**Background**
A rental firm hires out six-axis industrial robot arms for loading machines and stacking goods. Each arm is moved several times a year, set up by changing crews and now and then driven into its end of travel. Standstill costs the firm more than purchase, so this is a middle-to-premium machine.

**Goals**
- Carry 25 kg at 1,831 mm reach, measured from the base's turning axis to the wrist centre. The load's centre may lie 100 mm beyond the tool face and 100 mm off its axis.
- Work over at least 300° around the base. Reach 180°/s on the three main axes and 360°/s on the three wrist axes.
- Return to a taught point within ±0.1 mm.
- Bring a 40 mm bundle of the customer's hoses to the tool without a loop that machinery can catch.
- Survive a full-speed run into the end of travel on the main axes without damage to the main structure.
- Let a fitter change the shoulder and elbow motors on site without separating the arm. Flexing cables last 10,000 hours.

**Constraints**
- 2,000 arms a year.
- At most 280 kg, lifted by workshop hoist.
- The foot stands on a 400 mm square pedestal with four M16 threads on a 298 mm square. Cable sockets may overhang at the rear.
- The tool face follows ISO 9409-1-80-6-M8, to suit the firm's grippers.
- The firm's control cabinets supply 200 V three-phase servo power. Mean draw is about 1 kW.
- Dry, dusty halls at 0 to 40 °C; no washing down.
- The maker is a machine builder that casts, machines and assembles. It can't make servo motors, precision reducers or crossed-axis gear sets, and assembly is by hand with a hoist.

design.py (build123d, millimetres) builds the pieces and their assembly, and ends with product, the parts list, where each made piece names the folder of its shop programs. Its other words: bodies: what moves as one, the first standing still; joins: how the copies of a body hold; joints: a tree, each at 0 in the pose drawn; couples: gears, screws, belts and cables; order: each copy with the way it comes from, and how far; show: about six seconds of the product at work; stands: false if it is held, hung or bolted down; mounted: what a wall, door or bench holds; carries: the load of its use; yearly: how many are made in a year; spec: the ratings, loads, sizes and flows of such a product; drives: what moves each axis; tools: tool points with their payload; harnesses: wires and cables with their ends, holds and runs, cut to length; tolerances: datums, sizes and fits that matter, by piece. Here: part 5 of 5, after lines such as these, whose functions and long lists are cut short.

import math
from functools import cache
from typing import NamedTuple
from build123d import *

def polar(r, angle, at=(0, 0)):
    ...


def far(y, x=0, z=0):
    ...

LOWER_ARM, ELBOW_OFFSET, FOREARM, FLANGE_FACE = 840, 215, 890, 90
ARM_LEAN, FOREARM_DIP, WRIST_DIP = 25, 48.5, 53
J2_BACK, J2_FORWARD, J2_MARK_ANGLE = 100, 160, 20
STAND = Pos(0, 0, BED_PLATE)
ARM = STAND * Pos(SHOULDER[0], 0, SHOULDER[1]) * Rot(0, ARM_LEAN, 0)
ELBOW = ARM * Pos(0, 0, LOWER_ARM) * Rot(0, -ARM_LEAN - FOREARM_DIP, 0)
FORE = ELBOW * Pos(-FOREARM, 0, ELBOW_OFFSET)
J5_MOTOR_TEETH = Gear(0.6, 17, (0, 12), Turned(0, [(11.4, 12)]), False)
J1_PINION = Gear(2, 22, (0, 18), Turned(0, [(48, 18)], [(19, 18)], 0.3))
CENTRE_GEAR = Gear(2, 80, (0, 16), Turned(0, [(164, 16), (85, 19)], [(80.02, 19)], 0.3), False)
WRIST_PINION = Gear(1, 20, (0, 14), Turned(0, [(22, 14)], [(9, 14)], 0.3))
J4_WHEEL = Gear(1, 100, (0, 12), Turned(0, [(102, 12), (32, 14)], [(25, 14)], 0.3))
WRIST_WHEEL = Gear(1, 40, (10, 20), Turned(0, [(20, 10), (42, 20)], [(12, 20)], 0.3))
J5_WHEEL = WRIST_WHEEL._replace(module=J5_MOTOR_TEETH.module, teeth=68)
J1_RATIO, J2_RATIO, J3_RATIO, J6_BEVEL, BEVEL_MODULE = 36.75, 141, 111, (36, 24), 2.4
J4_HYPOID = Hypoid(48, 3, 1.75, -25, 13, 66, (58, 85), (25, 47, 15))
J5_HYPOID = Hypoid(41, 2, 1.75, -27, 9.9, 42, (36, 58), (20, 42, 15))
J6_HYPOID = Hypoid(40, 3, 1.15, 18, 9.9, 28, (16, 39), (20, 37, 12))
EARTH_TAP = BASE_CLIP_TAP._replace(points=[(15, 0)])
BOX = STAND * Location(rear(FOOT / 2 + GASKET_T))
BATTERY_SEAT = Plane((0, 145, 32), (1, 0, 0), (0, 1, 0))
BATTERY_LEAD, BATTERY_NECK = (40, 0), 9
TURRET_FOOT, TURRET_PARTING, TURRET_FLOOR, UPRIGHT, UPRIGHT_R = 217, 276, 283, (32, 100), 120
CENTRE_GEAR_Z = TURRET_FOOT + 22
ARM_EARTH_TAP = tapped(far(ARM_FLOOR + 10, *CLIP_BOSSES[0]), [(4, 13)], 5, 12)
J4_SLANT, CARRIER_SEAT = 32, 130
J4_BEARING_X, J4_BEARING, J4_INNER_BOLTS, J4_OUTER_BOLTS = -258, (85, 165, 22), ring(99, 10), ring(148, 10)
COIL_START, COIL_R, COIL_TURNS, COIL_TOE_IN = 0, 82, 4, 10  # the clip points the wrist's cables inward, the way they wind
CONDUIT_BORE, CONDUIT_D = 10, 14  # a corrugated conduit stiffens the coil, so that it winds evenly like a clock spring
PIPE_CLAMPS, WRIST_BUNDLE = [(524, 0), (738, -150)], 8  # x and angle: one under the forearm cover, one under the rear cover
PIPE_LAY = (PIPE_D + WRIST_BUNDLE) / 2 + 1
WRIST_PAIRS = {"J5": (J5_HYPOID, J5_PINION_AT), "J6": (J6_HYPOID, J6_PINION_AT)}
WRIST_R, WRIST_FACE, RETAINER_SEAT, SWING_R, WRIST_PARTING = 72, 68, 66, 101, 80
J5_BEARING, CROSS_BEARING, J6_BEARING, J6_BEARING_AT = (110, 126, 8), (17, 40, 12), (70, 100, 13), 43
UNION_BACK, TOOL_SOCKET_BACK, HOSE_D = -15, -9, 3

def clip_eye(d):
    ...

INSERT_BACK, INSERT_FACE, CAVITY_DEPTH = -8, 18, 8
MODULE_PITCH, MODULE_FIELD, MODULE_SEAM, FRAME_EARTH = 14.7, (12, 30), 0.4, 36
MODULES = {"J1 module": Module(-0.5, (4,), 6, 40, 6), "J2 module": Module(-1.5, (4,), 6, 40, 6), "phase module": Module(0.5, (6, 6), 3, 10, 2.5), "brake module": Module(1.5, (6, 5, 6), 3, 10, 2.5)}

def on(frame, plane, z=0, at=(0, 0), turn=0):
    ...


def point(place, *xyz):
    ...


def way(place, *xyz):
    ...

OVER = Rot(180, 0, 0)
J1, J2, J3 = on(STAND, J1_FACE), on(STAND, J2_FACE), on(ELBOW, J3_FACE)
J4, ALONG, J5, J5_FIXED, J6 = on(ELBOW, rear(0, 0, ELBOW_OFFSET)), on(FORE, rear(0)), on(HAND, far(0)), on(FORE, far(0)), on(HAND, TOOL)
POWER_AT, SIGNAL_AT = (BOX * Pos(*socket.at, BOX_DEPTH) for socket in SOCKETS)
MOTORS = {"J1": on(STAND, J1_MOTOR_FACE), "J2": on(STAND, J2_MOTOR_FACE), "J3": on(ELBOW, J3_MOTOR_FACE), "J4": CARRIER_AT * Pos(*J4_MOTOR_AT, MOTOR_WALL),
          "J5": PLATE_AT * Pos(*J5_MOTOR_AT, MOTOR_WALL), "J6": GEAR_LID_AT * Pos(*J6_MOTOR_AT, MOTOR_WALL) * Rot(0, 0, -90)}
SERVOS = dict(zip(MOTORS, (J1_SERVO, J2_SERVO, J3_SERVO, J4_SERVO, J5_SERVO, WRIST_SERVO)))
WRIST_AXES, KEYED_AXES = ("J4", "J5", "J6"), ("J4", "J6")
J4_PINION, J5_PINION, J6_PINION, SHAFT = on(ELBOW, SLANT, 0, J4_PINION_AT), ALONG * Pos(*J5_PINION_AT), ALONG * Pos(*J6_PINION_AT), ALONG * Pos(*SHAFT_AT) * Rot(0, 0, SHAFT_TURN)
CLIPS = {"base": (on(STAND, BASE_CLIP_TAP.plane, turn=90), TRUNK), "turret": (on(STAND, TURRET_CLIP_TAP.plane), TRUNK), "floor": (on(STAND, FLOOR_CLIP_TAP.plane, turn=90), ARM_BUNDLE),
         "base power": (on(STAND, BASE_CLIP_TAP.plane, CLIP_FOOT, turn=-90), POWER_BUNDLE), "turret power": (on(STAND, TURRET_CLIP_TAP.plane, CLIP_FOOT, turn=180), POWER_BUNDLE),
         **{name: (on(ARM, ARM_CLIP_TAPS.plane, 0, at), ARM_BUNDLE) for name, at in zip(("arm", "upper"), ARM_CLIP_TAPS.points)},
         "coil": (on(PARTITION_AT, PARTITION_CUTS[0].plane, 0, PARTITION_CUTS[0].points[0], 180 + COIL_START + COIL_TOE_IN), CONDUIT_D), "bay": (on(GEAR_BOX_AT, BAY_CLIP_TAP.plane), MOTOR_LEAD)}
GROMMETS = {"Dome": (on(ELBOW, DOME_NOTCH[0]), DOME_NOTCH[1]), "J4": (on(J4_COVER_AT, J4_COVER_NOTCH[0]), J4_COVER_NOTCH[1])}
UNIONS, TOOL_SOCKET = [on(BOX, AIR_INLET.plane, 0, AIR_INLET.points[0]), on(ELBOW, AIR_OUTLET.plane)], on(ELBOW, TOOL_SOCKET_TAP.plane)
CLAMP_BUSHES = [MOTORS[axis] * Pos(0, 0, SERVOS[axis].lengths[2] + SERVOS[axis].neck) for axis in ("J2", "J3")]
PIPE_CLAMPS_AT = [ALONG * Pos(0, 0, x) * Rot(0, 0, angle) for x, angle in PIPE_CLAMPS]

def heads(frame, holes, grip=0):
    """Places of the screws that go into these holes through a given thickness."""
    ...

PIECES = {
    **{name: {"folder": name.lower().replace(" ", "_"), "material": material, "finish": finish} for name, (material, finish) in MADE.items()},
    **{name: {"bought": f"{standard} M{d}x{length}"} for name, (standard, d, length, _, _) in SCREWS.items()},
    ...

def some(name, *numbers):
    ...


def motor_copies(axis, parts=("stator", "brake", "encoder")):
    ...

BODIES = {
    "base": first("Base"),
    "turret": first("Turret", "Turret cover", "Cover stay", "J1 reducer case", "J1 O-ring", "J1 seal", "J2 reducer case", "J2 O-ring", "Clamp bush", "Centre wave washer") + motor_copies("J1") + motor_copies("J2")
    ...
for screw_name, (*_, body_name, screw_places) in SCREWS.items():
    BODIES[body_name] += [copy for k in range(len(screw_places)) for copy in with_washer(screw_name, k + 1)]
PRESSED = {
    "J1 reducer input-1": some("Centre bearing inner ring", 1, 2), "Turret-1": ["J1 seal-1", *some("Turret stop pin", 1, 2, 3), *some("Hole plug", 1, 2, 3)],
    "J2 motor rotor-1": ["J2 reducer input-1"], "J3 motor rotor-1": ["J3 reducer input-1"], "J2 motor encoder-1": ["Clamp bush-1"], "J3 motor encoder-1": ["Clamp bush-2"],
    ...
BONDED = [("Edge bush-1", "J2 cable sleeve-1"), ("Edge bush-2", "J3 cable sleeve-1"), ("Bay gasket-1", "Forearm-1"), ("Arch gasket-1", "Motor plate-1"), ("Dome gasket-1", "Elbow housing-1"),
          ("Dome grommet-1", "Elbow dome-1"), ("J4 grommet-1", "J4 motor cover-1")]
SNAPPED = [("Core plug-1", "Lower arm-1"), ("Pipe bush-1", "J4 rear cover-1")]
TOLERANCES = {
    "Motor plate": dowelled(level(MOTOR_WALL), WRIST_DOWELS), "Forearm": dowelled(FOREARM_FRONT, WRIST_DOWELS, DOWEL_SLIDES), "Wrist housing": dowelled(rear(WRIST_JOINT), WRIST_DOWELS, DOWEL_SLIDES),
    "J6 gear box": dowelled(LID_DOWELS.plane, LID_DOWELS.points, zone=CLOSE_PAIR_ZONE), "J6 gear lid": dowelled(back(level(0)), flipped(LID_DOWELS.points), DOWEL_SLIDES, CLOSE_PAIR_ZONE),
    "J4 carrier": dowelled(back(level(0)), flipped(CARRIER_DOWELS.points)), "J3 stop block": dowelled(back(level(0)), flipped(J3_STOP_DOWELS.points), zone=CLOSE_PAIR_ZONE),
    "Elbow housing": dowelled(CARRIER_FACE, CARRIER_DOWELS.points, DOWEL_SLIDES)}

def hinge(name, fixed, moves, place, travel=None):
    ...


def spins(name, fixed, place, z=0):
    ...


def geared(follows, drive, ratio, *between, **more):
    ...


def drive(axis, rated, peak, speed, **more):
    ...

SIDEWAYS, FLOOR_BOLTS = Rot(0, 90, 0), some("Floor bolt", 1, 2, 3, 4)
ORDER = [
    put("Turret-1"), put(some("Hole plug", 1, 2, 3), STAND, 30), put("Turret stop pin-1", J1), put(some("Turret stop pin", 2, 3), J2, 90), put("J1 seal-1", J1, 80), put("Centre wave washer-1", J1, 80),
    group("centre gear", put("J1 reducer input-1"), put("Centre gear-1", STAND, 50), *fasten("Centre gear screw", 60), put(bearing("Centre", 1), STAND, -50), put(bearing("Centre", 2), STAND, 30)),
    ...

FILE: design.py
# ---------------------------------------------------------------- wiring
# The controller stands in a cabinet of its own; its two leads plug into the sockets on the base.
# Motors: 200 V three-phase from the six servo amplifiers, which limit and trip the current, by the lower socket. J2 takes 19 A at rated torque
# and 39 A for under a second at its peak. J1 and J2 each have a module of 40 A contacts in that socket, and one wire a phase;
# in their M23 plugs, phases and earth have the 28 A contacts that crimp 2.5 to 4 mm2. Every contact takes one wire.
# The wires of these two motors pass J1 as a bundle of their own, beside the trunk, so that they shed their heat.
# Earth: a wire to each motor, which earths the link that it is bolted to, and one each to the base and the lower arm.
# Brakes: 90 V, 0.3 A each, from the brake relays, by the lower socket. The cabinet's stop circuit cuts the amplifiers and lets all six brakes close.
# Encoders: 5 V, 0.15 A each, and one serial pair each, by the upper socket, the backup board and a screened cable.
# Encoder memory: 6 V, 0.6 mA, from the battery case through the board's fuse and diode; a 0.33 F capacitor gives ten minutes to change the cells.
# Tool: 24 V, 1.5 A, three inputs and three outputs from the controller's I/O, by the upper socket to the socket on the elbow; one air line beside them.
# The three harnesses part right behind the J2 and J3 motors, at staggered plugs that pass a motor's bore: with its split bush out,
# either motor is unplugged and drawn off, and the arm harness stays in its sleeves. That harness alone is renewed after 15,000 hours.
# Through J1 to J3 every wire, cable and hose is 3.1 mm or thinner and lies loose and greased, so that each twists by itself;
# they are clamped untwisted at the middle of each range.
AXIS_WIRES = {"J1": ("2.5 mm2", 14), "J2": ("4 mm2", 19), "J3": ("AWG16", 8.6), "J4": ("AWG22", 3.1), "J5": ("AWG22", 2.4), "J6": ("AWG22", 2.8)}  # size of phases and earth, rated amps
LINK_NETS = ["+5V", "+5V", "0V", "0V", *(f"{axis}_SD{pole}" for axis in MOTORS for pole in "+-"), "SCREEN", "SCREEN"]


def motor_cores(axis):
    """Net, far end, size, colour and amps of a motor's wires: three phases, earth, and two for the brake."""
    size, amps = AXIS_WIRES[axis]
    phases = [(f"{axis}_{phase}", f"{axis} power.{pin}", size, colour, amps) for pin, (phase, colour) in enumerate(zip("UVW", ("black", "brown", "grey")), 1)]
    brake = [(f"{axis}_BRAKE+", f"{axis} power.5", "AWG22", "red", 0.3), (f"{axis}_BRAKE-", f"{axis} power.6", "AWG22", "blue", 0.3)]
    return phases + [("PE", f"{axis} power.4", size, "green-yellow", 0)] + brake


TOOL_CORES = [("+24V", "brown", 1.5), ("0V_TOOL", "blue", 1.5), *((f"TOOL_{use}{k}", colour, 0.2) for use, colour in (("IN", "white"), ("OUT", "yellow")) for k in (1, 2, 3))]
TURRET_AXES, ARM_AXES = ("J1", "J2"), ("J3", *WRIST_AXES)
POWER_CORES = {  # by module of the power socket, in the order of its contacts
    **{f"{axis} module": motor_cores(axis)[:4] for axis in TURRET_AXES},
    "phase module": [core for axis in ARM_AXES for core in motor_cores(axis)[:3]],
    "brake module": [core for axis in MOTORS for core in motor_cores(axis)[4:]] + [motor_cores(axis)[3] for axis in ARM_AXES],
    "frame earth 1": [("PE", "earth.1", AXIS_WIRES["J2"][0], "green-yellow", 0)], "frame earth 2": [("PE", "J3 power.7", "AWG16", "green-yellow", 0)]}


def encoder_cores(axis):
    return [("+5V", "red", 0.15), ("0V", "black", 0.15), (f"{axis}_SD+", "blue", 0.02), (f"{axis}_SD-", "white", 0.02), ("VBAT", "orange", 0.001), ("SCREEN", "grey", 0)]


def motor_ends(axis):
    at, kinds = MOTORS[axis], ("M23 6", "M12 8") if axis in ("J1", "J2") else ("Mini-Fit 2x3", "Micro-Fit 2x3")
    return {f"{axis} {use}": {"on": motor_copies(axis)[0], "by": kind, "at": point(at, *mouth), "out": way(at, *out), "row": way(at, 0, out[2], out[0]), "keyed": "marker sleeve and lead length"}
            for use, kind, (mouth, out, *_) in zip(("power", "encoder"), kinds, SERVOS[axis].sockets)}


def socket_end(name, place, contacts, **rating):
    return {"on": f"{name} housing-1", "drawn": f"{name} insert-1", "by": f"heavy-duty {contacts}", **rating, "at": point(place, 0, 0, INSERT_BACK), "out": way(place, 0, 0, -1), "keyed": "coding pins"}


def power_ends():
    """The modules, and the earth terminal at each end of their frame."""
    return {**{name: socket_end("Power socket", POWER_AT * Pos(module.slot * MODULE_PITCH, 0), sum(module.rows), amps=module.amps, mm2=module.mm2) for name, module in MODULES.items()},
            **{f"frame earth {k}": {"on": "Power socket insert-1", "by": "ferrule", "at": point(POWER_AT, side * FRAME_EARTH, 0, INSERT_BACK), "out": way(POWER_AT, 0, 0, -1)} for k, side in ((1, -1), (2, 1))}}


def clip_hold(copy, place):
    at, d = CLIPS[place]
    return {"by": copy, "at": point(at, *clip_eye(d)), "along": way(at, 0, 1, 0)}


def breakout(frame, at, along):
    return {"at": point(frame, *at), "along": way(frame, *along)}


def run(start, length, end, frame=STAND, *led, cover=None):
    return {"via": [start, length, *(point(frame, *at) for at in led), end], **({"cover": cover} if cover else {})}


def wire(net, start, end, size, colour, amps):
    return [net, start, end, f"{size} flex PTFE 600 V {colour}", amps]


def encoder_cable(axis, start, end):
    return {"kind": "5x0.14 and drain screened FEP robot cable", "d": 3, "from": start, "to": end, "cores": [[net, str(pin), str(pin), colour, amps] for pin, (net, colour, amps) in enumerate(encoder_cores(axis), 1)]}


def air_line(start, end):
    return {"kind": "PFA hose 3x2", "d": HOSE_D, "from": start, "to": end}


def union_end(k):
    return {"on": f"Air union-{k}", "by": "fitting", "at": point(UNIONS[k - 1], 0, 0, UNION_BACK), "out": way(UNIONS[k - 1], 0, 0, -1)}


PLUG_PITCH, PLUG_STAGGER = (18, 15), 20  # each row of inline plugs stands one plug's length on from the last
PLUG_ROWS = [*({f"{axis} power": "Mini-Fit 2x4" if axis == "J3" else "Mini-Fit 2x3", f"{axis} encoder": "Micro-Fit 2x3"} for axis in ARM_AXES), {"tool": "Micro-Fit 2x4", "air": "fitting"}]
PARTINGS = {"turret": (STAND * Pos(12, -116, 360) * OVER, PLUG_ROWS, "Base harness", "Arm harness"),  # body: place, rows, the harness that ends and the one that goes on
            "elbow": (on(ELBOW, far(-25, -127, 4)), PLUG_ROWS[2:], "Arm harness", "Wrist harness")}


def parting_ends(body, side):
    """One half of each inline pair: side -1 ends a harness, side 1 starts the next."""
    at, rows, ending, starting = PARTINGS[body]
    return {name + " link" * (side > 0): {"body": body, "by": kind, "at": point(at, PLUG_PITCH[0] * column, PLUG_PITCH[1] * k, -PLUG_STAGGER * k), "out": way(at, 0, 0, side), "row": way(at, 1, 0, 0),
                                          "keyed": "marker sleeve and lead length", "mates": f"{ending}.{name}" if side > 0 else f"{starting}.{name} link"}
            for k, row in enumerate(rows) for column, (name, kind) in enumerate(row.items())}


def tails(body, side, hold, lengths):
    """The runs to the inline plugs; those on the turret lie open under its cover, and are sleeved."""
    return [run(hold, length, name, cover="sleeve" if body == "turret" else None) for name, length in zip(parting_ends(body, side), lengths, strict=True)]


def arm_wires(axes):
    return [*(wire(net, end.replace(".", " link."), end, *rest) for axis in axes for net, end, *rest in motor_cores(axis)),
            *(wire(net, f"tool link.{pin}", f"tool.{pin}", "AWG24", *rest) for pin, (net, *rest) in enumerate(TOOL_CORES, 1))]


def arm_cables(axes):
    return [*(encoder_cable(axis, f"{axis} encoder link", f"{axis} encoder") for axis in axes), air_line("air link", "air")]


COIL_EYE, COIL_SWEEP = PIPE_LAY + (WRIST_BUNDLE + CONDUIT_D) / 2 + 2, 360 * COIL_TURNS + PIPE_CLAMPS[1][1]
COIL_REAR = PIPE_CLAMPS[1][0] - FOREARM
COIL = [(*polar(COIL_R + (COIL_EYE - COIL_R) * k / 32, COIL_START + COIL_SWEEP * k / 32), COIL_REAR - CONDUIT_D * (1 - k / 32)) for k in range(1, 32)]  # winds up and unwinds with J4
BUSH_HOLDS = [{"by": f"Clamp bush-{k}", **breakout(at, (0, 0, -4), (0, 0, 1))} for k, at in enumerate(CLAMP_BUSHES, 1)]
BASE_HARNESS = {
    "name": "Base harness",
    "after": "Bay clip screw-1",
    "ends": {
        **power_ends(), "signal": socket_end("Socket", SIGNAL_AT, 44, amps=10), "air inlet": union_end(1), "link": {"board": "Backup board-1", "ref": "J7"}, "battery plug": {"board": "Backup board-1", "ref": "J8"},
        "battery": {"on": "Battery case-1", "by": "lead", "at": point(on(BOX, BATTERY_SEAT, -BATTERY_NECK, BATTERY_LEAD)), "out": [0, 0, -1]},
        "earth": {"on": "Earth screw-1", "by": "ring M5", "at": point(heads(STAND, EARTH_TAP)[0]), "out": [1, 0, 0], "row": [0, 0, -1]},
        **{f"{axis} port": {"board": "Backup board-1", "ref": axis, "keyed": "marker sleeve"} for axis in MOTORS}, **{name: end for axis in TURRET_AXES for name, end in motor_ends(axis).items()}, **parting_ends("turret", -1)},
    "holds": {
        "base clip": clip_hold("Trunk clip-1", "base"), "turret clip": clip_hold("Trunk clip-2", "turret"), "turret fork": breakout(STAND, (8, -50, 518), (0, -1, 0)),
        "base power clip": clip_hold("Power clip-1", "base power"), "turret power clip": clip_hold("Power clip-2", "turret power"), "power fork": breakout(STAND, (38, -35, 500), (0, -1, 0))},
    "runs": [
        run("J1 module", 165, "base power clip"), run("J2 module", 165, "base power clip"), run("brake module", 165, "base power clip"),
        run("phase module", 165, "base clip"), run("brake module", 165, "base clip"), run("frame earth 2", 165, "base clip"), run("frame earth 1", 145, "earth"),
        run("signal", 185, "base clip"), run("air inlet", 165, "base clip"),
        run("signal", 125, "link", STAND, (190, -20, 100), (184, 30, 96)), run("battery", 70, "battery plug"),
        *(run(f"{axis} port", length, "base clip") for axis, length in zip(MOTORS, (155, 165, 155, 165, 155, 160))),
        run("base clip", 515, "turret clip", STAND, (50, 2, 52), (-2, 6, 100), (-6, 6, 280), (4, 16, 400)),
        run("base power clip", 510, "turret power clip", STAND, (56, -24, 54), (10, -10, 100), (8, -8, 280), (24, 10, 400)),
        run("turret power clip", 78, "power fork", STAND, (36, 8, 492), cover="sleeve"),
        run("turret clip", 106, "turret fork", STAND, (6, 6, 503), cover="sleeve"),
        run("power fork", 130, "J1 power", STAND, (50, -80, 502), (76, -116, 482), cover="sleeve"), run("turret fork", 205, "J1 encoder", STAND, (40, -100, 520), (104, -117, 475)),
        run("power fork", 220, "J2 power", STAND, (22, -80, 470), (12, -80, 380), (-12, -66, 342), cover="sleeve"), run("turret fork", 265, "J2 encoder", STAND, (16, -90, 478), (16, -50, 390), (-14, -34, 341)),
        *tails("turret", -1, "turret fork", (175, 175, 170, 170, 165, 165, 165, 165, 170, 175))],
    "wires": [
        *(wire(net, f"{name}.{pin}", *rest) for name, cores in POWER_CORES.items() for pin, (net, *rest) in enumerate(cores, 1)),
        ["BAT+", "battery.1", "battery plug.1", "AWG24 red", 0.001], ["0V", "battery.2", "battery plug.2", "AWG24 black", 0.001],
        *([net, f"signal.{pin}", f"link.{pin}", f"AWG24 {'red' if net == '+5V' else 'black' if net == '0V' else 'white'}", 0.45 if pin < 5 else 0.02] for pin, net in enumerate(LINK_NETS, 1)),
        *(wire(net, f"signal.{len(LINK_NETS) + pin}", f"tool.{pin}", "AWG24", *rest) for pin, (net, *rest) in enumerate(TOOL_CORES, 1))],
    "cables": [*(encoder_cable(axis, f"{axis} port", f"{axis} encoder") for axis in MOTORS), air_line("air inlet", "air")]}
ARM_HARNESS = {
    "name": "Arm harness",
    "after": "Bay clip screw-1",
    "ends": {
        **parting_ends("turret", 1), **motor_ends("J3"), **motor_ends("J4"), **parting_ends("elbow", -1),
        "arm earth": {"on": "Arm earth screw-1", "by": "ring M5", "at": point(heads(ARM, ARM_EARTH_TAP)[0]), "out": way(ARM, 1, 0, -1), "row": [0, 1, 0]}},
    "holds": {
        "floor clip": clip_hold("Arm clip-3", "floor"), "J2 bush": BUSH_HOLDS[0], "arm clip": clip_hold("Arm clip-1", "arm"), "upper clip": clip_hold("Arm clip-2", "upper"),
        "J3 bush": BUSH_HOLDS[1], "elbow fork": breakout(ELBOW, (-92, -125, 0), (-0.4, 1, 0)),
        **{f"{name} grommet": {"by": f"{name} grommet-1", **breakout(at, (length, 0, 0), (0, 0, 1))} for name, (at, length) in GROMMETS.items()}},
    "runs": [
        *tails("turret", 1, "floor clip", (95, 110, 115, 125, 135, 145, 155, 165, 180, 200)),
        run("floor clip", 210, "J2 bush", STAND, (-80, -138, 302), (-92, -166, 345), (-80, -188, 395), cover="sleeve"),
        run("J2 bush", 700, "arm clip", ARM, (0, 0, 0), (0, 175, 0), (8, 212, 50), (25, 205, 150), (46, 180, 245)), run("arm clip", 80, "arm earth"),
        run("arm clip", 200, "upper clip", cover="sleeve"),
        run("upper clip", 655, "J3 bush", ARM, (40, 180, 640), (10, 189, LOWER_ARM - 55), (2, 186, LOWER_ARM - 14), (0, 160, LOWER_ARM), (0, 0, LOWER_ARM)),
        run("J3 bush", 145, "elbow fork", ELBOW, (-12, -152, 0), (-43, -163, 0), (-76, -150, 0), cover="sleeve"),
        run("elbow fork", 130, "J3 power"), run("elbow fork", 130, "J3 encoder"), *tails("elbow", -1, "elbow fork", (105, 100, 85, 80, 75, 75)),
        run("elbow fork", 145, "Dome grommet", ELBOW, (-80, -40, 26), cover="sleeve"), run("Dome grommet", 130, "J4 grommet", ELBOW, (-108, -45, 88), (-112, -88, 80), cover="sleeve"),
        run("J4 grommet", 50, "J4 power"), run("J4 grommet", 48, "J4 encoder")],
    "wires": [*arm_wires(ARM_AXES), wire("PE", "J3 power link.7", "arm earth.1", "AWG16", "green-yellow", 0)],
    "cables": arm_cables(ARM_AXES)}
WRIST_HARNESS = {
    "name": "Wrist harness",
    "after": "Bay clip screw-1",
    "ends": {
        **parting_ends("elbow", 1), **{name: {**end, "fitted_in_place": True} for axis in WRIST_PAIRS for name, end in motor_ends(axis).items()}, "air": union_end(2),
        "tool": {"on": "Tool socket-1", "by": "lead", "at": point(TOOL_SOCKET, 0, 0, TOOL_SOCKET_BACK), "out": way(TOOL_SOCKET, 0, 0, -1)}},
    "holds": {
        "neck fork": breakout(ELBOW, (-118, 24, 0), (0, 1, 0)), "coil clip": clip_hold("Coil clip-1", "coil"),
        "coil tie": {"tie": "Pipe clamp-2", **breakout(PIPE_CLAMPS_AT[1], (COIL_EYE, 0, 0), (0, 1, 0))},
        "bay clamp": {"by": "Pipe clamp-1", **breakout(PIPE_CLAMPS_AT[0], (PIPE_LAY, 0, 0), (0, 0, 1))}, "bay clip": clip_hold("Bay clip-1", "bay")},
    "runs": [
        *tails("elbow", 1, "neck fork", (42, 44, 65, 65, 90, 100)), run("neck fork", 95, "tool"), run("neck fork", 95, "air"),
        run("neck fork", 255, "coil clip", ELBOW, (-128, 48, 24), (-156, 50, 126), (-156, 72, 166), cover="sleeve"),
        run("coil clip", 1460, "coil tie", J4, *COIL, cover=f"conduit {CONDUIT_BORE}"),
        run("coil tie", 295, "bay clamp", ALONG, *((*polar(r, angle), x) for r, angle, x in ((38, -110, 738), (33, -65, 736), (33, -20, 722), (33, 0, 680))), cover="sleeve"),
        run("bay clamp", 220, "bay clip", FORE, (462, 109, 12), cover="sleeve"), run("bay clip", 95, "J5 power"), run("bay clip", 100, "J5 encoder"),
        run("bay clamp", 95, "J6 power", FORE, (480, 55, -26)), run("bay clamp", 110, "J6 encoder", FORE, (480, 70, -24))],
    "wires": arm_wires(WRIST_PAIRS),
    "cables": arm_cables(WRIST_PAIRS)}

product = {
    "name": "Six-axis hollow-wrist handling robot, 25 kg, 1831 mm",
    "yearly": 2000,
    "pieces": PIECES,
    "bodies": BODIES,
    "joins": [[copy, seat, "press"] for seat, pressed in PRESSED.items() for copy in pressed] + [[*pair, "glue"] for pair in BONDED] + [[*pair, "snap"] for pair in SNAPPED]
    + [[copy, "Forearm pipe-1", "clamp"] for copy in some("Pipe clamp", 1, 2)],
    # With J1 past -90 degrees the controller holds J2 to 140 degrees forward, clear of the battery case and the connector box.
    "joints": [
        hinge("J1", "base", "turret", STAND * Pos(0, 0, TURRET_FOOT - 40), [-170, 170]), hinge("J2", "turret", "lower arm", J2 * OVER, [ARM_LEAN - J2_BACK, ARM_LEAN + J2_FORWARD]),
        hinge("J3", "lower arm", "elbow", J3 * Pos(0, 0, 20), [-3, 300]), hinge("J4", "elbow", "forearm", J4 * Pos(0, 0, J4_BEARING_X + 11), [-200, 200]),
        hinge("J5", "forearm", "hand", J5 * Pos(0, 0, WRIST_FACE + 4), [WRIST_DIP - 145, WRIST_DIP + 145]), hinge("J6", "hand", "flange", J6 * Pos(0, 0, J6_BEARING_AT + 6), [-270, 270]),
        spins("J1 centre gear", "turret", STAND, CENTRE_GEAR_Z), spins("J1 rotor", "turret", MOTORS["J1"]), spins("J2 rotor", "turret", MOTORS["J2"]), spins("J3 rotor", "elbow", MOTORS["J3"]),
        spins("J4 pinion", "elbow", J4_PINION, CARRIER_SEAT + 15), spins("J4 rotor", "elbow", MOTORS["J4"]), spins("J5 pinion", "forearm", J5_PINION, 130), spins("J5 rotor", "forearm", MOTORS["J5"]),
        spins("J6 cross shaft", "hand", J5, WRIST_FACE), spins("J6 pinion", "forearm", J6_PINION, 130), spins("J6 shaft", "forearm", SHAFT, 250), spins("J6 rotor", "forearm", MOTORS["J6"])],
    # Tilting J5 also turns the flange through the bevel pair, which the controller makes up for; the couples leave that out
    "couples": [
        geared("J1 centre gear", "J1", J1_RATIO, "J1 reducer input-1", "J1 reducer carrier-1", unit=True), geared("J1 rotor", "J1 centre gear", -CENTRE_GEAR.teeth / J1_PINION.teeth, "J1 pinion-1", "Centre gear-1"),
        geared("J2 rotor", "J2", J2_RATIO, "J2 reducer input-1", "J2 reducer carrier-1", unit=True), geared("J3 rotor", "J3", J3_RATIO, "J3 reducer input-1", "J3 reducer carrier-1", unit=True),
        geared("J4 pinion", "J4", J4_HYPOID.ratio, "J4 hypoid pinion-1", "J4 ring gear-1"), geared("J4 rotor", "J4 pinion", -J4_WHEEL.teeth / WRIST_PINION.teeth, "Wrist pinion-1", "J4 wheel-1"),
        geared("J5 pinion", "J5", J5_HYPOID.ratio, "J5 hypoid pinion-1", "J5 ring gear-1"),
        geared("J5 rotor", "J5 pinion", -J5_WHEEL.teeth / J5_MOTOR_TEETH.teeth, "J5 motor rotor-1", "J5 wheel-1"),
        geared("J6 cross shaft", "J6", -J6_BEVEL[0] / J6_BEVEL[1], "Bevel pinion-1", "Bevel wheel-1"),
        geared("J6 pinion", "J6 cross shaft", J6_HYPOID.ratio, "J6 hypoid pinion-1", "J6 ring gear-1"), geared("J6 shaft", "J6 pinion", -1, "Transfer gear-2", "Transfer gear-1"),
        geared("J6 rotor", "J6 shaft", -WRIST_WHEEL.teeth / WRIST_PINION.teeth, "Wrist pinion-2", "Wrist wheel-1")],
    # Rated torque is the motor's times the ratio, less a fifth (J1 to J4) to a third (J5, J6) for losses.
    # In ordinary moves the controller holds J2 to 2300 N m, which the J1 main bearing takes without end; the peak is for emergency stops.
    "drives": [drive("J1", 980, 2450, 210), drive("J2", 1500, 3060, 210), drive("J3", 500, 1030, 265), drive("J4", 105, 260, 420), drive("J5", 70, 180, 420), drive("J6", 38, 100, 880, **{"with": "J5"})],
    "tools": [{"on": "Tool flange-1", "at": point(J6, 0, 0, FLANGE_FACE), "payload_kg": 25}],
    "harnesses": [BASE_HARNESS, ARM_HARNESS, WRIST_HARNESS],
    "order": ORDER,
    "tolerances": TOLERANCES,
    "show": [
        {"move": {"J2": 30, "J3": 60, "J5": -25}, "seconds": 1}, {"move": {"J1": -60, "J2": 70, "J3": 70, "J5": 12, "J6": 90}, "seconds": 1.2},
        {"move": {"J1": 20, "J2": 25, "J3": 80, "J5": -40, "J6": 0}, "seconds": 1.1}, {"move": {"J1": 115, "J2": 55, "J3": 95, "J4": 120, "J5": 110, "J6": -200}, "seconds": 1.4},
        {"move": {"J1": 0, "J2": 0, "J3": 0, "J4": 0, "J5": 0, "J6": 0}, "seconds": 1.6}],
    "stands": False,
    "mounted": ["Base-1", *FLOOR_BOLTS],
    "carries": [{"on": ["Tool flange-1"], "newtons": 245}],
    "spec": {"grams": 250000, "volts": 200, "watts": 1000, "mates": [["Tool flange-1", "PCD 80"], ["Base-1", "holes 298"]]},
}
